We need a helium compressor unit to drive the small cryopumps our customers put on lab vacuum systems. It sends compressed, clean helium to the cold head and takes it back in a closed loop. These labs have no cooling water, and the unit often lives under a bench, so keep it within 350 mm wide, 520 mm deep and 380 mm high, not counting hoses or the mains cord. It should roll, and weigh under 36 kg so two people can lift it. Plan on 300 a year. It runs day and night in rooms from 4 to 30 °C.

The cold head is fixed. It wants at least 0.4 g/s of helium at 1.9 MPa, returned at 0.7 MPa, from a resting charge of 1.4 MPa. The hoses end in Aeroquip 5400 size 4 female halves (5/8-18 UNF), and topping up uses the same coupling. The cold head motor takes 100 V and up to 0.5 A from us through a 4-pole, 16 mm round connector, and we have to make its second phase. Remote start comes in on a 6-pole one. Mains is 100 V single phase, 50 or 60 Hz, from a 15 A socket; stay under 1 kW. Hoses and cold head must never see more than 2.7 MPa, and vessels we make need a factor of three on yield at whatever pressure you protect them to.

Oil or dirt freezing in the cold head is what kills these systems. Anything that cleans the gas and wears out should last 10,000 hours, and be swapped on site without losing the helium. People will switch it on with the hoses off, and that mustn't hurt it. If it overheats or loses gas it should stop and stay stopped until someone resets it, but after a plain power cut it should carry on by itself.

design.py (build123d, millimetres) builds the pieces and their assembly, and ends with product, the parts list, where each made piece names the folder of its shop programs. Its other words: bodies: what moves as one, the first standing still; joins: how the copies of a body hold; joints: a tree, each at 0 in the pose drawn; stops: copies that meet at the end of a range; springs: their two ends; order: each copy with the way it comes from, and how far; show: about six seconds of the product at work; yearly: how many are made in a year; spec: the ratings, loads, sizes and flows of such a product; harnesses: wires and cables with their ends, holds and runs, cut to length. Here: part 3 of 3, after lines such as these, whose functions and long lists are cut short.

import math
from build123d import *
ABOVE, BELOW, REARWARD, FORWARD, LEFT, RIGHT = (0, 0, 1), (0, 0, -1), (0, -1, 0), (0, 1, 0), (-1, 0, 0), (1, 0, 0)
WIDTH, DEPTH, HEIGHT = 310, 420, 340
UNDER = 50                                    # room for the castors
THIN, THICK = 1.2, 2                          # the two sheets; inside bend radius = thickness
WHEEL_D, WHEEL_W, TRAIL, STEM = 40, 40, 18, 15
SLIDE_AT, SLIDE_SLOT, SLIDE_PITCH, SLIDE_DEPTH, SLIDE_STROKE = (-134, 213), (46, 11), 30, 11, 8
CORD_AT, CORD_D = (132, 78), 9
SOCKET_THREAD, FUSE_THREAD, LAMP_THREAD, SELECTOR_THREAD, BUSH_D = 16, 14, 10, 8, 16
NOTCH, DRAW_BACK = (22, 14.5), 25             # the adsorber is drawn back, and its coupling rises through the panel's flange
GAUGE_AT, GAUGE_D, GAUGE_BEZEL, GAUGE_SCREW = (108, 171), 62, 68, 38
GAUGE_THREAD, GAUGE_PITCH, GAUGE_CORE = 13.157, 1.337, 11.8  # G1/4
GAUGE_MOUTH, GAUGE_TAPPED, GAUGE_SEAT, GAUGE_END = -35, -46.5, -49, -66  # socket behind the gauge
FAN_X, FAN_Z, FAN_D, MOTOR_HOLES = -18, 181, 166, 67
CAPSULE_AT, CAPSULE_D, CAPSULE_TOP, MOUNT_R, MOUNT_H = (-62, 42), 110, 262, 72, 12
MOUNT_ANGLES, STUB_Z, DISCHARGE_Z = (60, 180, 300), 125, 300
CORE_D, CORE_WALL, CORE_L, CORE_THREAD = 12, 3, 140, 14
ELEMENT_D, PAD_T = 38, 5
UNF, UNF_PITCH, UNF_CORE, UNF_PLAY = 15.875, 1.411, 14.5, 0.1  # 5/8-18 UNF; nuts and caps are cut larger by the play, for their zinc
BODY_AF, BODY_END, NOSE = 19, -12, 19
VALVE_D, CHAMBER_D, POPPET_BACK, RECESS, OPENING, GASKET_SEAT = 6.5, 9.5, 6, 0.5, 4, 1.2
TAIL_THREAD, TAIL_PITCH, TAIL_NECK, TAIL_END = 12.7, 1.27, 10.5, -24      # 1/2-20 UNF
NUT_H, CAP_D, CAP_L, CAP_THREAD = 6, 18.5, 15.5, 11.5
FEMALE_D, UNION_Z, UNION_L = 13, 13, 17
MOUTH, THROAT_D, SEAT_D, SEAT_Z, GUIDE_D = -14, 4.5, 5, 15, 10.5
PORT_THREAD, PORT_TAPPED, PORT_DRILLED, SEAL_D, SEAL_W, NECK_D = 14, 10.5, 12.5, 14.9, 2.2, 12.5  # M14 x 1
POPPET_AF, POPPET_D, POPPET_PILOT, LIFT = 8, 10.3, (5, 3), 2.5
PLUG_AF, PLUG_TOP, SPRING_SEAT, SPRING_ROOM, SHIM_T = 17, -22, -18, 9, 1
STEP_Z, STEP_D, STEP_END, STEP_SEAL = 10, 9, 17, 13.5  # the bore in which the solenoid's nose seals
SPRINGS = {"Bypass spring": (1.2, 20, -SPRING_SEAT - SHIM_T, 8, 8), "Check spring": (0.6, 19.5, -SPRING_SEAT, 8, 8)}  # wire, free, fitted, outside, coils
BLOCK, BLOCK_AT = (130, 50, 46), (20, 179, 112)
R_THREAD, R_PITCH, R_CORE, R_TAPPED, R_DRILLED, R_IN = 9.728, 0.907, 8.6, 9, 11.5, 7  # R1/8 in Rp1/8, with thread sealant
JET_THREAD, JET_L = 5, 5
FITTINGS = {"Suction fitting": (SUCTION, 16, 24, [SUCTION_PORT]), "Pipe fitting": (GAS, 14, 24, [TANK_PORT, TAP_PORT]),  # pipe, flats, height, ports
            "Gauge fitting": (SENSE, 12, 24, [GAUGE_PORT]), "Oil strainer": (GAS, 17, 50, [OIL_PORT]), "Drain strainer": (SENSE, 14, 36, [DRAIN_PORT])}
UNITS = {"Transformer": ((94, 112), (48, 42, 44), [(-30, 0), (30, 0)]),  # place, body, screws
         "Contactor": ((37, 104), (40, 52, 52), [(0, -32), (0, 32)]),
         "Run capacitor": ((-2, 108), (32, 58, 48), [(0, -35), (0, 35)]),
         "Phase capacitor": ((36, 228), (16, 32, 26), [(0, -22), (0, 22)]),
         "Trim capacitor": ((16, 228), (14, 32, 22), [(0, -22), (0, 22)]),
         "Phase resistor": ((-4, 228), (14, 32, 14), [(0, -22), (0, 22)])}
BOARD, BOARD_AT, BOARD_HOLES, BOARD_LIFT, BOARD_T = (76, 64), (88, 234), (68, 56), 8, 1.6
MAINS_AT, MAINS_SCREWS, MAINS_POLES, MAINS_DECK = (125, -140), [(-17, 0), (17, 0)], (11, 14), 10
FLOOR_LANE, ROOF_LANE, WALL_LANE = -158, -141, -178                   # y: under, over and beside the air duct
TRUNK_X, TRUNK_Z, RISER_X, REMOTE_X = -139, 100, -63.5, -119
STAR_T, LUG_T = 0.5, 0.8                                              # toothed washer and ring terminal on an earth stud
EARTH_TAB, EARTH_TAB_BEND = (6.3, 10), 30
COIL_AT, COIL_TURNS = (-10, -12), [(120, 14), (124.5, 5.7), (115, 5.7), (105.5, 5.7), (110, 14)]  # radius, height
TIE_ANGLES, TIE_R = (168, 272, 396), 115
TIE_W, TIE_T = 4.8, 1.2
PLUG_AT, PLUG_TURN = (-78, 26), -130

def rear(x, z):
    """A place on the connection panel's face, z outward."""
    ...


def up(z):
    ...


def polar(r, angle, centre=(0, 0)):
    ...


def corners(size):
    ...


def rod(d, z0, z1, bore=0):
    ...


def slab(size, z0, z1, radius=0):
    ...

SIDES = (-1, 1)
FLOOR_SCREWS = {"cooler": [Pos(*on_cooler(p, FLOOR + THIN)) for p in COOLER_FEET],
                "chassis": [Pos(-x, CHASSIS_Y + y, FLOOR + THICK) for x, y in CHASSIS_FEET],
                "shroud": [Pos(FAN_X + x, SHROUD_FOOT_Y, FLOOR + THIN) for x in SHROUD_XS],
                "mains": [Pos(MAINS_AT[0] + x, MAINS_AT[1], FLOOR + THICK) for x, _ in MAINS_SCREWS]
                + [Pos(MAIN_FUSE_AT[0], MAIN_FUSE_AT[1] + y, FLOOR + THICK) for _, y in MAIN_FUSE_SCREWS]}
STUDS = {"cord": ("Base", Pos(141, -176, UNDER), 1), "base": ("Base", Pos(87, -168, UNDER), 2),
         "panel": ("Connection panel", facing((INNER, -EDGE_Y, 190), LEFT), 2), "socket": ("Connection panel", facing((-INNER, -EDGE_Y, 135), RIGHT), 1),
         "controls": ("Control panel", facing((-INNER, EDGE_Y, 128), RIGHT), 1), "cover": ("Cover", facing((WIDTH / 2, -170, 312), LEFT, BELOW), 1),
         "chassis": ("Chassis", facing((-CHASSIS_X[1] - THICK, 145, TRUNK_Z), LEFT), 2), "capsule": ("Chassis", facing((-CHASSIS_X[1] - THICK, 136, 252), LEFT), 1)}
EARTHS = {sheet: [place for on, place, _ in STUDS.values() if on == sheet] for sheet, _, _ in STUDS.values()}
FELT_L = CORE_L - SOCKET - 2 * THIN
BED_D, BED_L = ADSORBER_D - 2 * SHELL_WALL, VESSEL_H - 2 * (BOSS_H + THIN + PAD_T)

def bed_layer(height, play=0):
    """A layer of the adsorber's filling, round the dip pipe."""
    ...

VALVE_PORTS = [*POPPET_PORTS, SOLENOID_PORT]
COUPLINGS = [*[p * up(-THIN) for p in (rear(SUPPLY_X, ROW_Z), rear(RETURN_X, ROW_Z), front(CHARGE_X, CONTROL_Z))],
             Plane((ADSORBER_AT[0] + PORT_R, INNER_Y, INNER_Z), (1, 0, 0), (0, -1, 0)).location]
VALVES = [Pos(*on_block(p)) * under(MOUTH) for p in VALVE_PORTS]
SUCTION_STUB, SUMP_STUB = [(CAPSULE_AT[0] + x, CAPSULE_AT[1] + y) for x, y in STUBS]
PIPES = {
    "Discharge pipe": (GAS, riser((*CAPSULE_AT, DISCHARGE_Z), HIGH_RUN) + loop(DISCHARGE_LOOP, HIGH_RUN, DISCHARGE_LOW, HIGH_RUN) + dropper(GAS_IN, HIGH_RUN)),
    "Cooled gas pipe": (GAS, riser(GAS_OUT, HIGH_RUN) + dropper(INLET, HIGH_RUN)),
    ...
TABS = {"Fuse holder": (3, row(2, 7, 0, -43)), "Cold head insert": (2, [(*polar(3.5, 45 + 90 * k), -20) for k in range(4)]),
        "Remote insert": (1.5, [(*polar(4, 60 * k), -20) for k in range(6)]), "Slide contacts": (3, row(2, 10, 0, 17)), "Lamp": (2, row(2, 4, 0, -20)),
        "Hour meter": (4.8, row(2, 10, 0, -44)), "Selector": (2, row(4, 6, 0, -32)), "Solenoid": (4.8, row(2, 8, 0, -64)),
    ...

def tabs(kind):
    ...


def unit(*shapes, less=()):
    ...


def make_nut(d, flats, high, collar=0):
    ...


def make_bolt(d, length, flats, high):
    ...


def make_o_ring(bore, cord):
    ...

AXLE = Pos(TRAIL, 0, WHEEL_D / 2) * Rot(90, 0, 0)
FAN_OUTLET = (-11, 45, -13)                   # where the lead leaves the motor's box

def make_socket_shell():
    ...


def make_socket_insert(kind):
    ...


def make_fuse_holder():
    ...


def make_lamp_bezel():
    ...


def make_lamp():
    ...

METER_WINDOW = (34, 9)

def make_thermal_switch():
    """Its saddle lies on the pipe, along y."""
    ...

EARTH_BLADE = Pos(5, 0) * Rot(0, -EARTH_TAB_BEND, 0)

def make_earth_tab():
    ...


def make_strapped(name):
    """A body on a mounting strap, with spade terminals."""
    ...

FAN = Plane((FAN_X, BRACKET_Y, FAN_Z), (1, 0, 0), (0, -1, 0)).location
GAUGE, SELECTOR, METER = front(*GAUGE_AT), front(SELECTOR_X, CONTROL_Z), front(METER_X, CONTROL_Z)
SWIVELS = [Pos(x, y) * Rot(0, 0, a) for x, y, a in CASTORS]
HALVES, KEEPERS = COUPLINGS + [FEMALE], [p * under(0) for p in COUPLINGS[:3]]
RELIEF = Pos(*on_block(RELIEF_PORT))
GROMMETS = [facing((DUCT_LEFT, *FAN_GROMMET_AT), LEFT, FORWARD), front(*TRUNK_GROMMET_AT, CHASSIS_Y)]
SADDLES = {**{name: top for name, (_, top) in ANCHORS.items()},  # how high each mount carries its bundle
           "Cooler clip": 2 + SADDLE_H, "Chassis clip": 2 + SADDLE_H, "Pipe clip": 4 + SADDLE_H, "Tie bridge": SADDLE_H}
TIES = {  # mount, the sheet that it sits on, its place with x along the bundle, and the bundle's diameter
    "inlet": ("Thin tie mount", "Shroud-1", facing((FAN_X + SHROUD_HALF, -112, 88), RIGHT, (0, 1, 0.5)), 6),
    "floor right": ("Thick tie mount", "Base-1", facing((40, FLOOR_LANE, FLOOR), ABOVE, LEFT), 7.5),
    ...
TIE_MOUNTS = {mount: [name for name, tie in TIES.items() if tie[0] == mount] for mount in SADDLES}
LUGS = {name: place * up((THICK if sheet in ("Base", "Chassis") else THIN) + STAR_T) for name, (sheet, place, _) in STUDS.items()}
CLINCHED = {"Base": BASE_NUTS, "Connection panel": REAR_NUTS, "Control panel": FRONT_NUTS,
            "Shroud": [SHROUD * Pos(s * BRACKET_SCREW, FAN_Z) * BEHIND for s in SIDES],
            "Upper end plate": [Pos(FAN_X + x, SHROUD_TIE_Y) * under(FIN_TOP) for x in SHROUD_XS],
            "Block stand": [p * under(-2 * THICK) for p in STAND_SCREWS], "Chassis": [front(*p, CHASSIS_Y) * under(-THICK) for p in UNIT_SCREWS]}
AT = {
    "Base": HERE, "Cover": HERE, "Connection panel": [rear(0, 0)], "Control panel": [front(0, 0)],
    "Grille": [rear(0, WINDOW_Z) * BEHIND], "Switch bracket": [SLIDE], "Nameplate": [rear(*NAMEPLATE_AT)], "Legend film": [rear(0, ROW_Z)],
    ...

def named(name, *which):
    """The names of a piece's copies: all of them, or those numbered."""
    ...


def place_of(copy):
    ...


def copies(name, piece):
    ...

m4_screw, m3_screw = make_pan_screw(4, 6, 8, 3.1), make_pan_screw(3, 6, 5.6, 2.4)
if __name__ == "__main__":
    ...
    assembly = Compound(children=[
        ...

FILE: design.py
        *copies("Phase resistor", make_strapped("Phase resistor")),  # Phase resistor
        *copies("Helium thermal switch", make_thermal_switch()),  # Helium thermal switch
        *copies("Oil thermal switch", make_thermal_switch()),  # Oil thermal switch
        *copies("Cold head socket", make_socket_shell()),  # Cold head socket
        *copies("Cold head insert", make_socket_insert("Cold head insert")),  # Cold head insert
        *copies("Remote socket", make_socket_shell()),  # Remote socket
        *copies("Remote insert", make_socket_insert("Remote insert")),  # Remote insert
        *copies("Fuse holder 1 A", make_fuse_holder()),  # Fuse holder 1 A
        *copies("Fuse holder 3 A", make_fuse_holder()),  # Fuse holder 3 A
        *copies("Check lamp bezel", make_lamp_bezel()),  # Check lamp bezel
        *copies("Check lamp", make_lamp()),  # Check lamp
        *copies("Run lamp bezel", make_lamp_bezel()),  # Run lamp bezel
        *copies("Run lamp", make_lamp()),  # Run lamp
        *copies("Slide contacts", unit(slab((23, 13), 8, 11), *tabs("Slide contacts"))),  # Slide contacts
        *copies("Slider", slab((6, 5.8), -8, 3.9)),  # Slider
        *copies("Meter display", slab(METER_WINDOW, 3, 3.5)),  # Meter display
        *copies("Gauge window", rod(60, 3.5, 5.5)),  # Gauge window
        *copies("Gauge washer", rod(9.5, GAUGE_SEAT, GAUGE_SEAT + 1.5, 5)),  # Gauge washer
        *copies("Element felt", rod(ELEMENT_D - 2, 0, FELT_L, CORE_D)),  # Element felt
        *copies("Felt pad", bed_layer(PAD_T)),  # Felt pad
        *copies("Carbon bed", bed_layer(BED_L)),  # Carbon bed
        *copies("Port O-ring", make_o_ring(NECK_D, 1.5)),  # Port O-ring
        *copies("Nose O-ring", make_o_ring(STEP_D - 2.5, 1.5)),  # Nose O-ring
        *copies("Tail O-ring", make_o_ring(TAIL_NECK, 1.5)),  # Tail O-ring
        *copies("Bypass shim", rod(8, 0, SHIM_T, 4)),  # Bypass shim
        *copies("Mount stud", rod(6, 0, 35)),  # Mount stud
        *copies("Mount washer", rod(18, 0, 1.6, 6.4)),  # Mount washer
        *copies("Mount nut", make_nut(6, 10, 5.2, 1.8)),  # Mount nut
        *copies("Castor nut", make_nut(8, 13, 6.8, 2.4)),  # Castor nut
        *copies("Vessel bolt", make_bolt(8, 10, 13, 5.3)),  # Vessel bolt
        *copies("Element washer", rod(16, 0, 1.6, 8.4)),  # Element washer
        *copies("Element bolt", make_bolt(8, 12, 13, 5.3)),  # Element bolt
        *copies("Block screw", make_bolt(5, 10, 8, 3.5)),  # Block screw
        *copies("Socket nut", make_nut(SOCKET_THREAD, 24, 8)),  # Socket nut
        *copies("Fuse nut", make_nut(FUSE_THREAD, 21, 7)),  # Fuse nut
        *copies("Lamp nut", make_nut(LAMP_THREAD, 16, 5)),  # Lamp nut
        *copies("Selector nut", make_nut(SELECTOR_THREAD, 13, 4)),  # Selector nut
        *copies("Standoff", rod(4.2, 0, BOARD_LIFT + THICK, 3)),  # Standoff
        *copies("Earth stud", rod(4, 0, 12)),  # Earth stud
        *copies("Earth washer", rod(8, 0, STAR_T, 4.3)),  # Earth washer
        *copies("Earth tab", make_earth_tab()),  # Earth tab
        *copies("Earth nut", make_nut(4, 7, 3.2, 1.8)),  # Earth nut
        *copies("Case screw", m4_screw),  # Case screw
        *copies("Floor screw", m4_screw),  # Floor screw
        *copies("Stand screw", m4_screw),  # Stand screw
        *copies("Fan screw", m4_screw),  # Fan screw
        *copies("Chassis screw", m4_screw),  # Chassis screw
        *copies("Small screw", m3_screw),  # Small screw
    ])


def numbers(groups, key):
    """The numbers of one group's copies, all groups being counted through."""
    return [k for k, name in enumerate([name for name, places in groups.items() for _ in places], 1) if name == key]


def point(place, at=(0, 0, 0)):
    return tuple((place * Pos(*at)).position)


def way(place, sign=1):
    return tuple(place.z_axis.direction * sign)


# ---- Pieces
WHITE, DARK, BLACK, ZINC = "#e6e8ea paint", "#33373a paint", "black plastic", "zinc steel"
MADE = [("steel DC01", WHITE, ["Base", "Castor pad", "Cover", "Connection panel", "Grille", "Switch bracket", "Air duct", "Keeper"]),
        ("steel DC01", DARK, ["Control panel", "Charge keeper"]),
        ("galvanised steel DX51D", ZINC, ["Fan bracket", "Shroud", "Lower end plate", "Upper end plate", "Block stand", "Chassis"]),
        ("stainless steel 304", "stainless steel", ["Element core", "Element plate", "Screen"]),
        ("aluminium 1050-H14", "aluminium", ["Cooler fins", "Shell fins", "Nameplate"]), ("polyester film", "#c9c9d8 plastic", ["Legend film"]),
        ("polyester film", "#9fb8a8 plastic", ["Frequency label"]),
        ("copper", "copper", ["Hairpin", "Return bend", *PIPES]), ("mild steel S235", ZINC, ["Hook"]),
        ("mild steel S235", "black paint", ["Vessel foot", "Vessel shell", "Adsorber head",
                                            *[f"{vessel} {part}" for vessel in ("Separator", "Tank") for part in ("foot", "shell", "head")]]),
        ("free-cutting steel 11SMnPb30", ZINC, ["Panel nut", "Cap"]), ("brass C360", "brass", ["Valve plug", "Valve block"]),
        ("acetal (POM)", "white plastic", ["Poppet"]), ("spring steel", "steel", list(SPRINGS)), ("FR4", "green plastic", ["Relay board"])]
LOCKED = {"ISO7045 M4x6": ["Case screw", "Floor screw", "Stand screw", "Fan screw", "Chassis screw"], "ISO7045 M3x6": ["Small screw"],
          "ISO4017 M8x10": ["Vessel bolt"], "ISO4017 M8x12": ["Element bolt"], "ISO4017 M5x10": ["Block screw"]}

STANDARD = {**{f"{size} with thread lock patch": names for size, names in LOCKED.items()}, "CLINCH M4": ["Clinch nut"], "STANDOFF M3x10": ["Standoff"],
            "STUD M6x35": ["Mount stud"], "ISO7040 M6": ["Mount nut"], "ISO7040 M8": ["Castor nut"], "ISO7089 M8": ["Element washer"],
            "STUD M4x12": ["Earth stud"], "ISO10511 M4": ["Earth nut"], "ISO4035 M16x1": ["Socket nut"], "ISO4035 M14x1": ["Fuse nut"],
            "ISO4035 M10x0.75": ["Lamp nut"], "ISO4035 M8x0.75": ["Selector nut"],
            "ORING 6.5x1.5": ["Nose O-ring"], "ORING 10.5x1.5": ["Tail O-ring"], "ORING 12.5x1.5": ["Port O-ring"]}
BOUGHT = {
    "hermetic rolling-piston compressor 12 cm3, 100 V 750 W, with sump outlet, thermal protector and 0.3 l of oil": {
        "Capsule": ("steel", "black paint", 9500), "Capsule terminals": ("PBT-GF30 V0", BLACK, 20)},
    "rubber compressor mount 26 x 19 with steel sleeve": {"Mount": ("rubber NR", "black rubber", 6), "Mount sleeve": ("steel", ZINC, 5)},
    "large washer 6.4 x 18 x 1.6": {"Mount washer": ("steel", ZINC, 3)},
    "fan 100 V 38 W, 166 mm, 2800 rpm, 5.5 m3/min, with thermal protector and leads": {"Fan motor": ("steel", ZINC, 850), "Fan rotor": ("aluminium", "black paint", 110)},
    "cartridge solenoid valve M14 x 1 with sealed 9 mm nose, 24 V 4 W, normally open": {"Solenoid": ("stainless steel", BLACK, 110)},
    "self-sealing coupling Aeroquip 5400-S2-4, male half": {
        "Coupling body": ("steel", ZINC, 36), "Coupling poppet": ("steel", ZINC, 4), "Gasket": ("rubber CR", "black rubber", 0.1)},
    "self-sealing coupling Aeroquip 5400-S5-4, female half": {
        "Female body": ("steel", ZINC, 30), "Female sleeve": ("steel", ZINC, 2), "Union nut": ("steel", ZINC, 16)},
    "braze adapter for Aeroquip 5400 size 4, 1/2-20 UNF to 6.35 tube": {"Tail": ("brass", "brass", 18)},
    "safety valve R1/8 with soft seat, set and sealed at 2.4 MPa": {"Relief valve": ("brass", "brass", 35), "Relief poppet": ("brass", "brass", 3)},
    "pressure switch R1/8, 30 V 1 A, opens under 0.15 MPa": {"Pressure switch": ("PBT-GF30 V0", BLACK, 30)},
    "ferrule fitting R1/8 to 8 tube": {"Suction fitting": ("brass", "brass", 32)},
    "ferrule fitting R1/8 to 6.35 tube": {"Pipe fitting": ("brass", "brass", 28)},
    "ferrule fitting R1/8 to 3.18 tube": {"Gauge fitting": ("brass", "brass", 22)},
    "ferrule fitting G1/4 gauge socket to 3.18 tube": {"Gauge socket": ("brass", "brass", 38)},
    "in-line filter R1/8 to 6.35 tube, changeable element of 8 cm2, 60 um": {"Oil strainer": ("brass", "brass", 75)},
    "in-line filter R1/8 to 3.18 tube, changeable element of 3 cm2, 40 um": {"Drain strainer": ("brass", "brass", 40)},
    "orifice screw M5, bore 0.4": {"Orifice": ("brass", "brass", 1.5)},        # 0.2 l/min of oil
    "orifice screw M5, bore 0.2": {"Drain orifice": ("brass", "brass", 1.5)},  # 30 ml/min of oil, or 0.04 g/s of helium when dry
    "taper plug DIN 906 R1/8": {"Gallery plug": ("brass", "brass", 4)},
    "shim rings DIN 988 4 x 8, a pack chosen on test from 0.1 to 2": {"Bypass shim": ("steel", "steel", 0.3)},
    "terminal block 2 way 250 V 20 A": {"Mains block": ("PBT-GF30 V0", BLACK, 25)},
    "covered fuse block with 15 A slow fuse 6.3 x 32": {"Main fuse": ("PBT-GF30 V0", BLACK, 20)},
    "clip-on terminal cover for the compressor": {"Terminal cover": ("PBT-GF30 V0", BLACK, 6)},
    "rubber grommet 16 x 20": {"Grommet": ("rubber CR", "black rubber", 1.5)},
    "open rubber grommet 8 x 12": {"Open grommet": ("rubber CR", "black rubber", 0.6)},
    "push-in cable tie mount for a 4.8 hole in 1.2 mm sheet": {"Thin tie mount": ("PA6 V0", "white plastic", 0.5)},
    "push-in cable tie mount for a 4.8 hole in 2 mm sheet": {"Thick tie mount": ("PA6 V0", "white plastic", 0.5)},
    "push-in stand-off cable tie mount, 42 high, for a 4.8 hole in 2 mm sheet": {"Harness lifter": ("PA6 V0", "white plastic", 2)},
    "weld-on cable tie bridge 24 x 8": {"Tie bridge": ("steel DC01", "grey paint", 1.4)},  # coated with its panel
    "edge clip for 1.2 mm sheet with cable tie saddle": {"Cooler clip": ("PA6 V0", BLACK, 1)},
    "edge clip for 2 mm sheet with cable tie saddle": {"Chassis clip": ("PA6 V0", BLACK, 1)},
    "clip for 6.35 tube with cable tie saddle": {"Pipe clip": ("PA6 V0", BLACK, 0.7)},
    "cable tie 4.8 x 120": {"Cord tie": ("PA6", "white plastic", 0.6)},
    "slide switch 125 V 3 A": {"Slide switch": ("steel", ZINC, 5), "Slide contacts": ("bakelite", BLACK, 2), "Slider": ("PA6", BLACK, 1)},
    "strain relief bush with clamping jaw for 9 mm cord": {"Cord bush": ("PA6", BLACK, 2)},
    "angled mains plug 125 V 15 A, earthed": {"Plug": ("PVC", "#f0eee6 plastic", 50)},
    "red LED panel lamp 24 V 0.5 W, M10 x 0.75": {"Check lamp bezel": ("brass", "chrome", 4), "Check lamp": ("epoxy", "#c0281e plastic", 1)},
    "green LED panel lamp 24 V 0.5 W, M10 x 0.75": {"Run lamp bezel": ("brass", "chrome", 4), "Run lamp": ("epoxy", "#1e9a5a plastic", 1)},
    "hour meter 24 V 0.3 W": {"Hour meter": ("ABS", "#cfcdc4 plastic", 35), "Meter display": ("glass", "#5c6b5e plastic", 1)},
    "panel clip for hour meter": {"Meter clip": ("acetal", BLACK, 3)},
    "rotary switch 3 positions 30 V 1 A, with detent": {"Selector": ("PBT-GF30 V0", BLACK, 25), "Selector shaft": ("steel", ZINC, 4)},
    "push-on bar knob for 6 mm D shaft": {"Knob": ("ABS", BLACK, 4)},
    "pressure gauge 63 mm, 0 to 3.5 MPa, G1/4 back stem": {"Gauge": ("stainless steel", "chrome", 130), "Gauge dial": ("aluminium", "white paint", 5),
                                                          "Gauge window": ("glass", "clear", 14), "Gauge pointer": ("aluminium", "black paint", 0.3)},
    "panel clamp for 63 mm gauge": {"Gauge clamp": ("steel", ZINC, 30)},
    "copper sealing washer for G1/4 gauge": {"Gauge washer": ("copper", "copper", 0.7)},
    "hooded twin-wheel castor 40 mm, M8 stem, 25 kg": {"Castor stem": ("steel", ZINC, 16), "Castor hood": ("PA6", BLACK, 18), "Castor wheels": ("PA6", BLACK, 30)},
    "transformer 100 V to 18 V 15 VA, with thermal fuse": {"Transformer": ("steel", "grey paint", 450)},
    "contactor 2 pole 20 A, coil 24 V 2 W": {"Contactor": ("PBT-GF30 V0", BLACK, 150)},
    "motor capacitor 50 uF 250 V": {"Run capacitor": ("PBT-GF30 V0", BLACK, 80)},
    "motor capacitor 4 uF 250 V": {"Phase capacitor": ("PBT-GF30 V0", BLACK, 18)},
    "motor capacitor 1 uF 250 V": {"Trim capacitor": ("PBT-GF30 V0", BLACK, 12)},
    "resistor 150 ohm 25 W, aluminium housed": {"Phase resistor": ("aluminium", "brass", 15)},
    "clip-on thermostat, opens at 93 C": {"Helium thermal switch": ("bakelite", BLACK, 6)},
    "clip-on thermostat, opens at 107 C": {"Oil thermal switch": ("bakelite", BLACK, 6)},
    "round socket 16 mm, 4 pole 125 V 5 A": {"Cold head socket": ("brass", "nickel", 14), "Cold head insert": ("bakelite", BLACK, 4)},
    "round socket 16 mm, 6 pole 125 V 3 A": {"Remote socket": ("brass", "nickel", 14), "Remote insert": ("bakelite", BLACK, 4)},
    "fuse holder with screw cap and 1 A fuse 6.3 x 32": {"Fuse holder 1 A": ("bakelite", BLACK, 12)},
    "fuse holder with screw cap and 3 A fuse 6.3 x 32": {"Fuse holder 3 A": ("bakelite", BLACK, 12)},
    "wound glass felt filter tube 36 x 12 x 136": {"Element felt": ("glass felt", "white felt", 25)},  # drawn as its plates squeeze it
    "glass felt filter pad 72 x 6 with 6 mm hole": {"Felt pad": ("glass felt", "white felt", 4)},  # drawn as shell, dip pipe and foot squeeze it
    "activated carbon granules, 0.63 l": {"Carbon bed": ("activated carbon", "black", 300)},
    "toothed lock washer DIN 6797 A 4.3": {"Earth washer": ("spring steel", ZINC, 0.2)},
    "angled quick-connect tab 6.3 x 0.8 with M4 eye": {"Earth tab": ("brass", "tin", 0.8)}}


def thread(male, d, pitch, z0, z1, x=0, y=0):
    return {"male": male, "d": d, "pitch": pitch, "from": [x, y, z0], "to": [x, y, z1]}


TAIL = [thread(False, TAIL_THREAD, TAIL_PITCH, BODY_END + SEAL_W, BODY_END + 9)]
PLUG = [thread(True, PORT_THREAD, 1, MOUTH + SEAL_W, MOUTH + 9)]
THREADS = {"Coupling body": TAIL + [thread(True, UNF, UNF_PITCH, 0, NOSE)], "Female body": TAIL, "Valve plug": PLUG, "Solenoid": PLUG,
           "Tail": [thread(True, TAIL_THREAD, TAIL_PITCH, BODY_END + SEAL_W, BODY_END + 8)],
           "Union nut": [thread(False, UNF, UNF_PITCH, NOSE, UNION_Z + UNION_L)], "Panel nut": [thread(False, UNF, UNF_PITCH, 0, NUT_H)],
           "Cap": [thread(False, UNF, UNF_PITCH, 0, CAP_THREAD - 3)],
           "Valve block": [thread(False, PORT_THREAD, 1, BLOCK[2] - SEAL_W, BLOCK[2] - PORT_TAPPED, *p) for p in VALVE_PORTS],
           **{name: [thread(True, R_THREAD, R_PITCH, 2, -R_IN)] for name in (*FITTINGS, "Relief valve", "Pressure switch")},
           **{name: [thread(True, JET_THREAD, 0.8, 0, -JET_L)] for name in ("Orifice", "Drain orifice")},
           "Gallery plug": [thread(True, R_THREAD, R_PITCH, 0, R_TAPPED - 1)],
           "Gauge socket": [thread(False, GAUGE_THREAD, GAUGE_PITCH, GAUGE_MOUTH, GAUGE_TAPPED)],
           "Gauge": [thread(True, GAUGE_THREAD, GAUGE_PITCH, -33, GAUGE_MOUTH - 9)],
           "Gauge clamp": [thread(False, 3, 0.5, -THIN, -THIN - 4, 0, GAUGE_SCREW)],
           "Castor stem": [thread(True, 8, 1.25, UNDER, UNDER + STEM)],
           **{name: [thread(True, LAMP_THREAD, 0.75, 0, -12)] for name in ("Check lamp bezel", "Run lamp bezel")},
           "Selector": [thread(True, SELECTOR_THREAD, 0.75, -THIN, 5)],
           "Fan motor": [thread(False, 4, 0.7, -THICK, -12, *p) for p in corners((MOTOR_HOLES, MOTOR_HOLES))],
           "Slide switch": [thread(False, 3, 0.5, 0, 2, s * SLIDE_PITCH / 2) for s in SIDES],
           **{name: [thread(True, SOCKET_THREAD, 1, 0, -13)] for name in ("Cold head socket", "Remote socket")},
           **{name: [thread(True, FUSE_THREAD, 1, 0, -11)] for name in ("Fuse holder 1 A", "Fuse holder 3 A")}}
PIECES = {name: {"folder": name.lower().replace(" ", "_"), "material": material, "finish": finish} for material, finish, names in MADE for name in names}
PIECES |= {name: {"bought": size} for size, names in STANDARD.items() for name in names}
PIECES |= {name: {"bought": item, "material": material, "finish": finish, "grams": grams}
           for item, parts in BOUGHT.items() for name, (material, finish, grams) in parts.items()}
for name, threads in THREADS.items():
    PIECES[name]["threads"] = threads
PIECES["Charge keeper"]["folder"] = "keeper"
PIECES["Hairpin"]["set"] = True


def joined(kind, *pairs):
    """Pairs of "copy copy ...": the first is joined to each of the others."""
    return [[first, other, kind] for first, *others in pairs for other in others]


MOUNT_OF = {name: copy for mount, names in TIE_MOUNTS.items() for name, copy in zip(names, named(mount))}
JOINS = [
    *[[on, MOUNT_OF[name], {"Tie bridge": "weld", "Cooler clip": "clamp", "Chassis clip": "clamp"}.get(mount, "snap")] for name, (mount, on, _, _) in TIES.items()],
    *joined("weld", ["Base-1", *named("Castor pad")], ["Connection panel-1", "Grille-1", "Switch bracket-1", *named("Keeper")],
            ["Control panel-1", "Charge keeper-1"], ["Grille-1", *named("Air duct")], named("Air duct"), ["Separator shell-1", "Separator foot-1", "Separator head-1"],
            ["Vessel shell-1", "Vessel foot-1", "Adsorber head-1"], ["Tank shell-1", "Tank foot-1", "Tank head-1"]),
    *joined("press", ["Base-1", *named("Mount stud")], ["Chassis-1", *named("Standoff")],
            ["Selector shaft-1", "Knob-1"],  # a spring in the knob grips the flat
            *[[f"{sheet}-1", *named("Clinch nut", *numbers(CLINCHED, sheet))] for sheet in CLINCHED],
            *[[f"{sheet}-1", *named("Earth stud", *numbers(EARTHS, sheet))] for sheet in EARTHS],
            *[[plate, *named("Hairpin")] for plate in ("Cooler fins-1", "Lower end plate-1", "Upper end plate-1")]),
    *joined("solder", *[[f"Return bend-{k + 1}", *named("Hairpin", h, h + 1)] for k, h in enumerate((1, 2, 4, 5))],
            ["Separator head-1", "Element core-1", "Tap pipe-1", "Drain pipe-1"],
            ["Discharge pipe-1", "Capsule-1", "Hairpin-1"], ["Cooled gas pipe-1", "Hairpin-3", "Separator head-1"],
            ["Feed pipe-1", "Separator head-1", "Tail-5"], ["Dip pipe-1", "Adsorber head-1", "Tail-4"], ["Supply pipe-1", "Adsorber head-1", "Tail-1"],
            ["Return pipe-1", "Tank head-1", "Tail-2"], ["Charge pipe-1", "Tank head-1", "Tail-3"], ["Tank pipe-1", "Tank head-1"],
            ["Suction pipe-1", "Capsule-1"], ["Sump pipe-1", "Capsule-1", "Hairpin-4"], ["Cooled oil pipe-1", "Hairpin-6"]),
    *joined("crimp", ["Suction pipe-1", "Suction fitting-1"], ["Tank pipe-1", "Pipe fitting-1"], ["Tap pipe-1", "Pipe fitting-2"],  # each nut swages its ferrule
            ["Gauge pipe-1", "Gauge fitting-1", "Gauge socket-1"], ["Cooled oil pipe-1", "Oil strainer-1"], ["Drain pipe-1", "Drain strainer-1"]),
    *joined("glue", ["Connection panel-1", "Nameplate-1", "Legend film-1", "Frequency label-1"], ["Capsule-1", "Shell fins-1"]),
    *joined("snap", ["Connection panel-1", "Cord bush-1"], ["Air duct-2", "Open grommet-1"], ["Chassis-1", "Grommet-1"]),
    *joined("clamp", ["Hour meter-1", "Meter clip-1"], ["Gauge-1", "Gauge clamp-1"], ["Capsule terminals-1", "Terminal cover-1"],
            ["Discharge pipe-1", "Helium thermal switch-1"], ["Sump pipe-1", "Oil thermal switch-1"]),
    *joined("rests", ["Hook-1", "Cover-1"], ["Hook-2", "Hook-1"], ["Plug-1", "Cover-1"], *[[copy, "Cover-1"] for copy in named("Cord tie")])]

BODIES, JOINTS, STOPS, PRESSED = {"frame": ["Base-1"]}, [], [], []


def moves(name, members, kind, place, on="frame", sign=1, **more):
    BODIES[name] = members
    JOINTS.append({"name": name, "type": kind, "on": on, "moves": name, "at": point(place), "axis": way(place, sign), **more})


moves("fan", ["Fan rotor-1"], "hinge", FAN)
moves("selector", ["Selector shaft-1", "Knob-1"], "hinge", SELECTOR, sign=-1, range=[-45, 45], holds_by=["Selector-1", "Selector shaft-1"])
moves("frequency", ["Slider-1"], "slide", AT["Slider"][0] * Rot(0, -90, 0), range=[0, SLIDE_STROKE], holds_by=["Slide switch-1", "Slider-1"])
moves("pointer", ["Gauge pointer-1"], "hinge", GAUGE, sign=-1, range=[-108, 162], holds_by="load")
for k, place in enumerate(SWIVELS, 1):
    moves(f"swivel {k}", [f"Castor hood-{k}"], "hinge", place)
    moves(f"wheel {k}", [f"Castor wheels-{k}"], "hinge", place * AXLE, on=f"swivel {k}")
for k, name in enumerate(("supply", "return", "charge"), 1):
    moves(f"{name} cap", [f"Cap-{k}"], "screw", COUPLINGS[k - 1], pitch=UNF_PITCH, range=[0, 3600], comes_out=True)
    moves(f"{name} valve", [f"Coupling poppet-{k}"], "slide", COUPLINGS[k - 1], sign=-1, range=[0, OPENING])
moves("relief valve", ["Relief poppet-1"], "slide", RELIEF, range=[0, LIFT])
# The bypass is shimmed to 25 N, and opens at 1.4 MPa across it: with the hoses off, at 2.0 and 0.6. The check valve's 0.6 N is 0.035 MPa.
for k, name in enumerate(("bypass", "check"), 1):
    valve, spring = f"{name} valve", f"{name.title()} spring"
    moves(valve, [f"Poppet-{k}"], "slide", VALVES[k - 1], sign=-1, range=[0, LIFT])
    STOPS += [{"joint": valve, "at": at, "between": [f"Poppet-{k}", other]} for at, other in ((0, "Valve block-1"), (LIFT, f"Valve plug-{k}"))]
    PRESSED.append({"copy": f"{spring}-1", "from": ["frame", point(AT[spring][0])], "to": [valve, point(VALVES[k - 1])]})


# ---- Wiring. All of it but the cord is inside
# Wire is PVC for 105 C, and silicone over the capsule and its pipes. Each wire carries a marker sleeve with its net at both ends.
STUD_NUMBER = {name: k for k, name in enumerate(STUDS, 1)}


def on_tabs(copy, *which, kind=None, flag=None):
    """Insulated receptacles on a unit's tabs, as flags if the wires leave sideways; lugs are soldered under shrink sleeves."""
    (width, tips), place = TABS[kind or copy.rpartition("-")[0]], place_of(copy)
    pins = {str(k): point(place * up(-3 if flag else 0), tips[k - 1]) for k in which or range(1, len(tips) + 1)}
    return {"on": copy, "by": "solder" if width < 4.8 else f"{'flag' if flag else 'spade'} {width}", "at": [sum(v) / len(pins) for v in zip(*pins.values())],
            "pins": pins, "out": flag or way(place, math.copysign(1, tips[0][2])), "row": way(place) if flag else tuple(place.y_axis.direction)}


def on_stud(name, out, layer=0, **more):
    return {"on": f"Earth stud-{STUD_NUMBER[name]}", "by": "ring M4", "at": point(LUGS[name] * up(layer * LUG_T)), "out": out, "row": way(LUGS[name]), **more}


def on_mains(pole, out):
    at = (MAINS_POLES[0] / 2 * (1 if pole == "L" else -1), MAINS_POLES[1] / 2 * out[1], MAINS_DECK)
    return {"on": "Mains block-1", "by": "ring M4", "at": point(place_of("Mains block-1"), at), "out": out, "row": ABOVE}


def on_board(ref, **more):
    return {"board": "Relay board-1", "ref": ref, **more}


def inline(plug, out, mate):
    return {**plug, "out": out, "row": FORWARD, "mates": mate, "after": "@connection panel"}


def tie(name):
    mount, _, place, d = TIES[name]
    return {"tie": MOUNT_OF[name], "at": point(place * up(SADDLES[mount] + d / 2)), "along": tuple(place.x_axis.direction)}


def run(*via, **more):
    """Ends and ties in turn, with the free length to the next and the points that the fitter leads it by."""
    return {"via": list(via), **more}


def harness(name, after, ends, runs, wires, holds=(), **more):
    ties = {stop: tie(stop) for r in runs for stop in r["via"] if stop in TIES}
    return {"name": name, "after": after, "ends": ends, "holds": ties | dict(holds), "runs": runs, "wires": wires, **more}


def link(name, after, net, wire, start, via, end, **more):
    """A single wire from terminal to terminal."""
    ends = {"start": start, "end": end}
    return harness(name, after, ends, [run("start", *via, "end", **more)], [[net, *[f"{key}.{min(at.get('pins', '1'))}" for key, at in ends.items()], *wire]])


FRAME_WIRED, PANELS_ON = "Grommet-1", "Panel nut-3"  # the steps after which the open frame is wired, and the panels are connected
PANEL_PLUG, FAN_PLUG = {"by": "Mini-Fit 2x4", "at": (-119, WALL_LANE, 146)}, {"by": "Mini-Fit 2x1", "at": (-132, -150, 192)}
EARTH, CONTROL, HOT_CONTROL = "AWG14 green-yellow", "AWG22 blue", "AWG22 silicone blue"
# The cord rises before the grille, passes over the hooks, and lies coiled on the cover with every turn in each of the three ties.
CORD_RISE = [(-5, -220, 65), (-10, -240, 140), (-75, -205, 345), (-5, -170, 360), (30, -115, 400), (95, -50, 350), (170, -10, 355), (160, 80, 355),
             (85, 130, 345), (15, 145, 345), (-55, 125, 345), (-105, 80, 350)]
# Each pass through a tie: its name, the tie, and its radius, height and angle in the coil.
COIL = [(f"turn {n} tie {k}", k, r, z, 360 * n + angle) for n, (r, z) in enumerate(COIL_TURNS, 1) for k, angle in enumerate(TIE_ANGLES, 1)]
COIL_HOLDS = {name: {"by": f"Cord tie-{k}", "at": (*polar(r, a, COIL_AT), HEIGHT + z), "along": (*polar(1, a + 90), 0), "after": f"Cord tie-{k}"}
              for name, k, r, z, a in COIL}
COIL_ARCS = [step for (_, _, r0, z0, a0), (name, _, r, z, a) in zip(COIL, COIL[1:])
             for step in (round((r0 + r) / 2 * math.radians(a - a0) - TIE_W),
                          *[(*polar(r0 + (r - r0) * f, a0 + (a - a0) * f, COIL_AT), HEIGHT + z0 + (z - z0) * f) for f in (0.25, 0.5, 0.75)], name)]
# L is the cord's live and L1 the same behind the main fuse; U and V are live and neutral behind the contactor.
HARNESSES = [
    # The earth core is twice as long as the others, so it is the last to pull tight.
    harness("Mains cord", PANELS_ON,
            {"plug": {"on": "Plug-1", "by": "mould", "at": point(place_of("Plug-1"), (-28, 0, 17)), "out": (*polar(-1, PLUG_TURN), 0)},
             "strip": {"by": "strip", "at": point(rear(*CORD_AT) * up(-20)), "along": FORWARD},
             "L": on_mains("L", REARWARD), "N": on_mains("N", REARWARD), "PE": on_stud("cord", FORWARD)},
            [run("strip", 14, "bush"), run("bush", 1045, *CORD_RISE, "turn 1 tie 1", *COIL_ARCS, 162, (35, 88, 357), (-20, 80, 357), "plug"),
             run("strip", 37, "L", cover="sleeve"), run("strip", 39, "N", cover="white sleeve"), run("strip", 80, (142, -170, 88), (144, -152, 72), "PE")],
            [["L", "strip.L", "L.1", "2 mm2 black", 9], ["N", "strip.N", "N.1", "2 mm2 white", 9], ["PE", "strip.PE", "PE.1", "2 mm2 green-yellow"]],
            {"bush": {"by": "Cord bush-1", "at": point(rear(*CORD_AT) * up(-6)), "along": FORWARD}} | COIL_HOLDS,
            cables=[{"kind": "3x2 white mains cable", "d": CORD_D, "from": "plug", "to": "strip",
                     "cores": [["L", "L", "L", "black", 9], ["N", "N", "N", "white", 9], ["PE", "PE", "PE", "green-yellow"]]}]),
    link("Main fuse link", FRAME_WIRED, "L", ("AWG14 black", 9), on_mains("L", FORWARD), [84, (134, -112, 85), (134, -110, 104)], on_tabs("Main fuse-1", 1), cover="sleeve"),
    # From the inlet under the duct, along the left side below the hot pipes, over the capsule's foot and through the chassis.
    harness("Main", FRAME_WIRED,
            {"fuse": on_tabs("Main fuse-1", 2), "neutral": on_mains("N", FORWARD), "base": on_stud("base", LEFT), "chassis": on_stud("chassis", REARWARD),
             "plug": inline(PANEL_PLUG, BELOW, "Connection panel.plug"), "line": on_tabs("Contactor-1", 1, 2, 3, 4, flag=BELOW),
             "load": on_tabs("Contactor-1", 8, flag=ABOVE), "C1": on_tabs("Run capacitor-1", 2, flag=ABOVE), "T": on_tabs("Transformer-1", 1, 2, flag=BELOW),
             "C2": on_tabs("Phase capacitor-1", 1, flag=BELOW), "C3": on_tabs("Trim capacitor-1", 1, flag=BELOW), "R": on_tabs("Phase resistor-1", 1, flag=BELOW)},
            [run("fuse", 80, (118, -72, 108), "inlet"), run("neutral", 85, (116, -92, 72), (106, -90, 92), "inlet"), run("base", 38, "floor right"),
             run("inlet", 98, (92, -144, 68), "floor right", 125, "floor left", 112, (-125, -157, 68), (-138, -140, 92), "trunk rear", cover="ties"),
             run("plug", 90, "trunk rear", cover="ties"), run("trunk rear", 88.5, "trunk middle", 88.5, "trunk front", cover="spiral"), run("trunk front", 70, "chassis"),
             run("trunk front", 121, point(GROMMETS[1] * up(-6)), point(GROMMETS[1] * up(4)), "sill", cover="ties"),
             run("sill", 70, (-55, 178, 60), "line"), run("sill", 60, (-76, 178, 70), "T"), run("sill", 110, (RISER_X, 162, 90), (RISER_X, 145, 120), "riser", cover="ties"),
             run("riser", 88, (-56, 158, 164), "load"), run("riser", 82, (-46, 138, 192), "C2"), run("riser", 56, "phase"),
             run("phase", 44, "C3"), run("phase", 54, "R"), run("phase", 90, (0, 150, 168), "C1")],
            [["L1", "fuse.2", "line.3", "AWG14 black", 9], ["N", "neutral.1", "line.1", "AWG14 white", 9], ["PE", "base.1", "chassis.1", EARTH],
             ["L1", "line.4", "plug.1", "AWG16 black", 0.15], ["PRIMARY", "plug.2", "T.1", "AWG18 brown", 0.15], ["N", "line.2", "T.2", "AWG18 white", 0.15],
             ["U", "load.8", "plug.3", "AWG16 red", 1], ["V", "C1.2", "plug.4", "AWG16 white", 1], ["HEAD_R", "plug.5", "R.1", "AWG18 orange", 0.25],
             ["HEAD_T", "C2.1", "plug.6", "AWG18 yellow", 0.2], ["TRIM", "C3.1", "plug.7", "AWG18 violet", 0.05]]),
    link("Capacitor link", FRAME_WIRED, "V", ("AWG16 white", 4), on_tabs("Contactor-1", 5, flag=ABOVE), [40, (-13, 181, 142)], on_tabs("Run capacitor-1", 3, flag=ABOVE)),
    harness("Phase link", FRAME_WIRED,
            {end: on_tabs(f"{part}-1", 2, flag=ABOVE) for end, part in (("R", "Phase resistor"), ("C3", "Trim capacitor"), ("C2", "Phase capacitor"))},
            [run("R", 45, (-10, 153, 238), "C3", 45, (-30, 157, 238), "C2")],
            [["PHASE", "R.2", "C3.2", "AWG18 orange", 0.25], ["PHASE", "C3.2", "C2.2", "AWG18 orange", 0.2]]),
    # Its bow takes up the capsule's shaking. Motor pins: 1 common, 2 main winding, 3 auxiliary winding.
    harness("Capsule", FRAME_WIRED,
            {"motor": on_tabs("Capsule terminals-1", flag=FORWARD), "load": on_tabs("Contactor-1", 6, 7, flag=ABOVE), "C1": on_tabs("Run capacitor-1", 1, flag=ABOVE)},
            [run("motor", 102, (-74, 88, 286), "motor top", 150, (-42, 168, 255), (-39, 174, 200), "motor front", cover="sleeve"),
             run("motor front", 40, "load"), run("motor front", 88, (-18, 190, 150), (8, 188, 148), "C1")],
            [["U", "load.7", "motor.1", "AWG14 silicone red", 8], ["V", "load.6", "motor.2", "AWG14 silicone white", 7], ["AUX", "C1.1", "motor.3", "AWG14 silicone yellow", 3]]),
    link("Capsule earth", FRAME_WIRED, "PE", ("AWG14 silicone green-yellow",), on_tabs("Capsule-1", flag=FORWARD), [78, (-125, 98, 270)], on_stud("capsule", (0, -1, 0.5))),
    harness("Low voltage", FRAME_WIRED, {"J1": on_board("J1"), "T": on_tabs("Transformer-1", 3, 4, flag=ABOVE), "K": on_tabs("Contactor-1", kind="Contactor coil")},
            [run("J1", 72, "coil"), run("coil", 37, "T"), run("coil", 98, (-70, 192, 130), (-50, 203, 108), "K", cover="grey sleeve")],
            [["AC1", "T.3", "J1.1", "AWG22 grey", 0.8], ["AC2", "T.4", "J1.2", "AWG22 grey", 0.8], ["RUN", "J1.3", "K.1", CONTROL, 0.1], ["GND", "J1.4", "K.2", CONTROL, 0.1]]),
    harness("Guard", FRAME_WIRED,
            {"J2": on_board("J2"), "gas": on_tabs("Helium thermal switch-1", kind="Thermal switch"), "oil": on_tabs("Oil thermal switch-1", kind="Thermal switch"),
             "pressure": on_tabs("Pressure switch-1"), "solenoid": on_tabs("Solenoid-1")},
            [run("J2", 65, (-60, 162, 232), "fork", 42, "heat"), run("heat", 78, (-34, 104, 290), (-50, 92, 302), "gas"), run("heat", 95, (-22, 90, 284), (-2, 64, 285), "oil"),
             run("fork", 43, "valves", 84, (30, 184, 256), "pipe", cover="grey sleeve"), run("pipe", 70, "pressure"), run("pipe", 80, "solenoid")],
            [["READY", "J2.1", "gas.1", HOT_CONTROL, 0.03], ["GAS", "gas.2", "oil.1", HOT_CONTROL, 0.03], ["OIL", "oil.2", "J2.2", HOT_CONTROL, 0.03],
             ["OIL", "J2.3", "pressure.1", CONTROL, 0.03], ["COOL", "pressure.2", "J2.4", CONTROL, 0.03],
             ["RUN", "J2.5", "solenoid.1", CONTROL, 0.2], ["GND", "J2.6", "solenoid.2", CONTROL, 0.2]],
            {"fork": {"at": (-42, 152, 256), "along": (1, 0, 0.4)}}),
    # The fan's lead is tied to the side of the bracket's arm that faces away from the blades.
    harness("Fan", MOUNT_OF["arm"],
            {"motor": {"on": "Fan motor-1", "by": "lead", "at": point(FAN, FAN_OUTLET), "out": LEFT}, "plug": inline(FAN_PLUG, BELOW, "Connection panel.fan")},
            [run("motor", 88, (-70, -176, 224), "arm", 82, point(GROMMETS[0] * up(-4)), point(GROMMETS[0] * up(4)), "plug", cover="grey sleeve")],
            [["FAN", "plug.1", "motor.1", "AWG20 black", 0.5], ["V", "plug.2", "motor.2", "AWG20 white", 0.5]]),
    # Both panels are wired on the bench, and plugged in when they stand.
    harness("Connection panel", "Small screw-7",
            {**{end: on_tabs(copy, kind="Fuse holder") for end, copy in zip(("FP", "FM", "FR", "FS"), named("Fuse holder 1 A") + named("Fuse holder 3 A"))},
             "head": on_tabs("Cold head insert-1"), "slide": on_tabs("Slide contacts-1"), "PE": on_stud("socket", (0, 0.5, 1)),
             "plug": inline(PANEL_PLUG, ABOVE, "Main.plug"), "fan": inline(FAN_PLUG, ABOVE, "Fan.plug")},
            [run("FS", 100, (-5, -148, 298), (-35, ROOF_LANE, 287), "roof right"), run("FR", 70, "roof right"), run("FM", 47, "roof right"), run("FP", 47, "roof left"),
             run("head", 80, (-122, -160, 300), "roof left"),
             run("roof right", 28.5, "roof left", 78, (-121, -162, 272), "wall top", 52.5, "wall low", 32, "plug", cover="ties"),
             run("wall top", 54, "fan"), run("wall low", 64, (-124, -164, 208), "slide"), run("wall low", 65, "PE")],
            [["L1", "plug.1", "FP.1", "AWG16 black", 0.15], ["PRIMARY", "FP.2", "plug.2", "AWG18 brown", 0.15],
             ["U", "plug.3", "FM.1", "AWG16 red", 1], ["U", "FM.1", "FR.1", "AWG16 red", 0.5], ["V", "plug.4", "FS.1", "AWG16 white", 1],
             ["FAN", "FM.2", "fan.1", "AWG18 black", 0.5], ["V", "FS.1", "fan.2", "AWG18 white", 0.5],
             ["HEAD_R", "FR.2", "head.1", "AWG18 orange", 0.3], ["HEAD_R", "FR.2", "plug.5", "AWG18 orange", 0.25], ["HEAD_S", "FS.2", "head.2", "AWG18 white", 0.5],
             ["HEAD_T", "plug.6", "slide.2", "AWG18 yellow", 0.2], ["HEAD_T", "slide.2", "head.3", "AWG18 yellow", 0.25],
             ["TRIM", "plug.7", "slide.1", "AWG18 violet", 0.05], ["PE", "PE.1", "head.4", "AWG18 green-yellow"]]),
    harness("Remote", "@connection panel", {"socket": on_tabs("Remote insert-1", 1, 2) | {"after": "Small screw-7"}, "J4": on_board("J4")},
            [run("socket", 80, (-126, -160, 286), "remote rear", 78.5, "remote middle", 168.5, "remote front", 115, (-117, 164, 262), (-118, 168, 232), "J4")], [],
            cables=[{"kind": "2x0.34 grey silicone cable", "d": 4.6, "from": "J4", "to": "socket",
                     "cores": [["REMOTE", "1", "1", "brown", 0.03], ["START", "2", "2", "white", 0.03]]}]),
    # The selector's common (2) meets ON (1), REMOTE (3) or OFF (4). The board's guard relay picks up only at OFF or as the mains comes on, so a trip stays.
    harness("Control panel", "Gauge socket-1",
            {"J3": on_board("J3", after="@control panel"), "selector": on_tabs("Selector-1"), "meter": on_tabs("Hour meter-1"),
             "check": on_tabs("Check lamp-1", kind="Lamp"), "run": on_tabs("Run lamp-1", kind="Lamp")},
            [run("J3", 88, "controls", cover="ties"), run("controls", 88, (-120, 168, 295), "selector"), run("controls", 108, (-88, 165, 285), (-76, 144, 300), "meter"),
             run("controls", 75, "lamps"), run("lamps", 75, (-8, 180, 298), "check"), run("lamps", 62, (-27, 180, 298), "run")],
            [["READY", "J3.1", "selector.2", CONTROL, 0.05], ["START", "selector.1", "J3.2", CONTROL, 0.03], ["REMOTE", "selector.3", "J3.3", CONTROL, 0.03],
             ["+24V", "J3.4", "selector.4", CONTROL, 0.05], ["CHECK", "J3.5", "check.1", CONTROL, 0.02], ["GND", "J3.6", "check.2", CONTROL, 0.02],
             ["RUN", "J3.7", "meter.1", CONTROL, 0.04], ["GND", "J3.8", "meter.2", CONTROL, 0.04],
             ["RUN", "meter.1", "run.1", CONTROL, 0.02], ["GND", "meter.2", "run.2", CONTROL, 0.02]]),
    link("Connection panel earth", PANELS_ON, "PE", (EARTH,), on_stud("base", REARWARD, 1, after=FRAME_WIRED), [72, (87, -192, 70), "bond", 100], on_stud("panel", BELOW)),
    link("Control panel earth", "Gauge socket-1", "PE", (EARTH,), on_stud("controls", REARWARD), [62, (-145, 165, 135)], on_stud("chassis", ABOVE, 1, after=PANELS_ON)),
    # Its loop lets the cover rise by a hand's width before the receptacle is pulled.
    link("Cover earth", PANELS_ON, "PE", (EARTH,), on_stud("panel", (0, 0.4, 1), 1), [85, (140, -195, 245), "cover", 145, (104, -190, 256), (112, -165, 243), (132, -165, 260)],
         {"on": "Earth tab-1", "by": "spade 6.3", "at": point(LUGS["cover"] * EARTH_BLADE, (EARTH_TAB[1], 0, LUG_T / 2)),
          "out": tuple((LUGS["cover"] * EARTH_BLADE).x_axis.direction), "row": FORWARD})]


# ---- Order of assembly. Coating, the leak test and charging come between these steps, and the union nut
# is run on only once the adsorber stands
def put(names, side=None, travel=300, **more):
    return [{"put": [names] if isinstance(names, str) else names, **({"from": side, "travel": travel} if side else {}), **more}]


def each(name, *which, sign=1, travel=15):
    """Copies that go in one by one along their own axes."""
    return [step for copy in named(name, *which) for step in put(copy, way(place_of(copy), sign), travel)]


def nutted(sheet):
    """A sheet piece takes its clinch nuts."""
    return put(f"{sheet}-1") + each("Clinch nut", *numbers(CLINCHED, sheet))


def earthed(sheet):
    studs = numbers(EARTHS, sheet)
    return each("Earth stud", *studs, sign=-1) + each("Earth washer", *studs)


def bonded(*studs):
    """An earth nut goes on once its ring terminals lie on the stud."""
    return each("Earth nut", *[STUD_NUMBER[name] for name in studs], travel=10)


def mounts_on(*sheets):
    return [step for name, (_, on, place, _) in TIES.items() if on.rpartition("-")[0] in sheets for step in put(MOUNT_OF[name], way(place), 10)]


def screwed_down(what):
    return each("Floor screw", *numbers(FLOOR_SCREWS, what))


def group(name, steps, side=None, travel=300, **more):
    return [{"group": name, "steps": steps}] + put("@" + name, side, travel, **more)


def sealed(name, copy, place, *rings):
    """A plug or cartridge takes its O-rings, and goes into the block."""
    return group(name, put(copy) + [step for ring in rings for step in put(ring, way(place), 35)], ABOVE, 40)


def coupling(k, *parts):
    """The O-ring and a coupling half go on to a tail that is brazed already."""
    out = way(HALVES[k - 1])
    return put(f"Tail O-ring-{k}", out, 12) + put(list(parts) or [f"{part}-{k}" for part in ("Coupling body", "Coupling poppet", "Gasket")], out, 12)


def stack(side, *names):
    return [step for name in names for step in put(name, side)]


def pipes(*names):
    return stack(ABOVE, *[f"{name}-1" for name in names])


ORDER = [
    *nutted("Base"), *put(named("Castor pad"), ABOVE, 20), *put(named("Mount stud"), BELOW, 40), *earthed("Base"),
    *group("cooler", put("Cooler fins-1") + put("Lower end plate-1", BELOW, 20)
           + group("top plate", nutted("Upper end plate"), ABOVE, 20)
           + put(named("Hairpin"), BELOW) + put(named("Return bend"), ABOVE, 20), ABOVE), *screwed_down("cooler"),
    *group("shroud", nutted("Shroud"), ABOVE), *screwed_down("shroud"), *each("Fan screw", 7, 8),
    *put(["Mains block-1", "Main fuse-1"], ABOVE, 30), *screwed_down("mains"),
    *group("separator", put("Separator head-1") + stack(BELOW, "Element core-1", "Element plate-1", "Element felt-1", "Element plate-2", "Element washer-1",
                                                        "Element bolt-1", "Separator shell-1", "Separator foot-1"), ABOVE),
    *group("tank", put("Tank head-1") + stack(BELOW, "Tank shell-1", "Tank foot-1"), ABOVE), *each("Vessel bolt", 1, 3),

    *[step for k in range(1, 5) for step in put([f"Castor {part}-{k}" for part in ("stem", "hood", "wheels")], BELOW, 20)], *each("Castor nut"),
    *group("block", put("Valve block-1") + each("Gallery plug", sign=-1) + each("Orifice", travel=20) + each("Drain orifice", travel=20)
           + stack(ABOVE, "Poppet-1", "Bypass spring-1", "Bypass shim-1", "Poppet-2", "Check spring-1")
           + sealed("bypass plug", "Valve plug-1", VALVES[0], "Port O-ring-1") + sealed("check plug", "Valve plug-2", VALVES[1], "Port O-ring-2")
           + sealed("solenoid", "Solenoid-1", VALVES[2], "Port O-ring-3", "Nose O-ring-1") + put(["Relief valve-1", "Relief poppet-1"], ABOVE, 15)
           + [step for name in ("Pressure switch", *FITTINGS) for step in each(name)]
           + group("stand", nutted("Block stand"), BELOW, 10) + each("Block screw"), ABOVE), *each("Stand screw"),
    *group("capsule", put(["Capsule-1", "Capsule terminals-1"]) + put("Shell fins-1", ABOVE)
           + [step for pair in zip(named("Mount"), named("Mount sleeve")) for step in put(list(pair), BELOW, 20)], ABOVE),
    *each("Mount washer", travel=18), *each("Mount nut", travel=18),
    *group("chassis", nutted("Chassis") + each("Standoff", sign=-1) + earthed("Chassis"), ABOVE), *screwed_down("chassis"),
    *pipes("Gauge pipe", "Drain pipe", "Suction pipe", "Tap pipe", "Feed pipe", "Tank pipe", "Cooled oil pipe", "Return pipe", "Sump pipe", "Charge pipe",
           "Discharge pipe", "Cooled gas pipe"), *each("Tail", 2, 3, 5, travel=10),
    *coupling(2), *coupling(3), *coupling(5, "Female body-1", "Female sleeve-1", "Union nut-1"),
    *each("Helium thermal switch", travel=6), *each("Oil thermal switch", travel=6),
    *group("fan", put("Fan bracket-1") + put(["Fan motor-1", "Fan rotor-1"], FORWARD, 80) + each("Fan screw", 1, 2, 3, 4)
           + mounts_on("Fan bracket"), REARWARD, 80), *each("Fan screw", 5, 6),
    *[step for name in UNITS for step in each(name, travel=100)], *each("Chassis screw"), *each("Relay board", travel=80), *each("Small screw", 1, 2, 3, 4),
    # Nylon and wire go in when all brazing is done, and while both ends of the frame are still open.
    *mounts_on("Base", "Shroud", "Upper end plate", "Chassis", "Tap pipe"), *each("Grommet"), *bonded("base", "capsule"),
    *put("Terminal cover-1", path=[(0, 0, 9), (0, -20, 0), (-80, 0, 0)]),
    *group("connection panel", put("Connection panel-1") + put(["Grille-1", "Switch bracket-1", *named("Keeper")], FORWARD, 30) + stack(FORWARD, *named("Air duct"))
           + mounts_on("Connection panel") + each("Clinch nut", *numbers(CLINCHED, "Connection panel")) + earthed("Connection panel")
           + each("Open grommet") + mounts_on("Air duct")
           + put(["Nameplate-1", "Legend film-1", "Frequency label-1", "Cord bush-1"], REARWARD, 15)
           + put(["Cold head socket-1", "Cold head insert-1"], REARWARD, 30) + put(["Remote socket-1", "Remote insert-1"], REARWARD, 30)
           + each("Socket nut", travel=25) + put(named("Fuse holder 1 A") + named("Fuse holder 3 A"), REARWARD, 50) + each("Fuse nut", travel=50)
           + put(["Slide switch-1", "Slide contacts-1", "Slider-1"], FORWARD, 20) + each("Small screw", 6, 7) + bonded("socket"), REARWARD, 100),
    *group("control panel", put("Control panel-1") + each("Charge keeper") + mounts_on("Control panel")
           + each("Clinch nut", *numbers(CLINCHED, "Control panel")) + earthed("Control panel")
           + put(["Check lamp bezel-1", "Check lamp-1"], FORWARD, 30) + put(["Run lamp bezel-1", "Run lamp-1"], FORWARD, 30) + each("Lamp nut", travel=25)
           + put(["Hour meter-1", "Meter display-1"], FORWARD, 50) + put("Meter clip-1", REARWARD, 50)
           + put(["Selector-1", "Selector shaft-1"], REARWARD, 30) + each("Selector nut", travel=20) + each("Knob", travel=20)
           + put([f"Gauge{part}-1" for part in ("", " dial", " window", " pointer")], FORWARD, 60) + put("Gauge clamp-1", REARWARD, 60)
           + each("Small screw", 5) + stack(REARWARD, "Gauge washer-1", "Gauge socket-1") + bonded("controls"), FORWARD, 80),
    *each("Case screw", 1, 2, 3, 4), *each("Panel nut", 2, 3, travel=30), *bonded("cord", "chassis"),
    *put(named("Earth nut", STUD_NUMBER["panel"]), path=[(-12, 0, 0), (0, 30, 0), (60, 0, 0)]),
    # The adsorber stands on its head while the carbon is poured round its dip pipe, and is shut under argon.
    # It goes in last, by the way it comes out for service.
    *group("adsorber", put("Adsorber head-1") + put("Vessel shell-1", BELOW) + pipes("Dip pipe", "Supply pipe") + each("Tail", 1, 4, travel=10)
           + stack(BELOW, "Screen-2", "Felt pad-2", "Carbon bed-1", "Felt pad-1", "Screen-1", "Vessel foot-1") + coupling(1) + coupling(4),
           path=[(0, DRAW_BACK, 0), (0, 0, 300)]), *each("Vessel bolt", 2), *each("Panel nut", 1, travel=30),
    *group("cover", put("Cover-1") + earthed("Cover") + each("Earth tab") + bonded("cover"), ABOVE), *each("Case screw", *range(5, 22)), *each("Cap", travel=20),
    *each("Hook", sign=-1), *each("Plug", travel=40), *put(named("Cord tie"), in_place="tied")]

SHELLS = ["Separator shell-1", "Vessel shell-1", "Tank shell-1"]
product = {
    "name": "Air-cooled helium compressor unit", "yearly": 300, "pieces": PIECES, "bodies": BODIES, "joins": JOINS, "joints": JOINTS,
    "stops": STOPS, "springs": PRESSED, "harnesses": HARNESSES, "order": ORDER,
    "show": [{"move": {"frequency": SLIDE_STROKE}, "seconds": 0.6}, {"move": {"selector": 45}, "seconds": 0.7}, {"light": True, "seconds": 0.4},
             {"move": {"fan": 1080, "pointer": 46, "check valve": LIFT, "bypass valve": LIFT / 5}, "seconds": 1.8},
             {"move": {"fan": 3600}, "seconds": 2.5, "steady": True}],
    # 24 bar is the relief valve's setting; the speed is the capsule's, at 60 Hz.
    "spec": {"size": [WIDTH, None, None], "volts": 100, "watts": 850, "bar": 24, "range_c": [4, 30], "rpm": 3450, "meets": ["helium", "compressor oil"],
             "wetted": ["Coupling body-1", "Valve block-1", *SHELLS, "Hairpin-1", "Poppet-1"],
             "mates": [[f"Coupling body-{k}", "5/8-18 UNF"] for k in (1, 2, 3)] + [["Gauge socket-1", "G1/4"]],
             "loads": [{"in": name, "bar": 24} for name in SHELLS],
             "flows": [{"of": "helium", "bar": 19, "in": (*CAPSULE_AT, DISCHARGE_Z), "out": point(COUPLINGS[0], (0, 0, NOSE - RECESS / 2)),
                        "open": {"supply valve": OPENING}, "shut": {"supply valve": 0}},
                       {"of": "helium", "bar": 7, "in": point(COUPLINGS[1], (0, 0, NOSE - RECESS / 2)), "out": (*SUCTION_STUB, STUB_Z),
                        "open": {"return valve": OPENING, "check valve": LIFT}, "shut": {"return valve": 0}}]}}
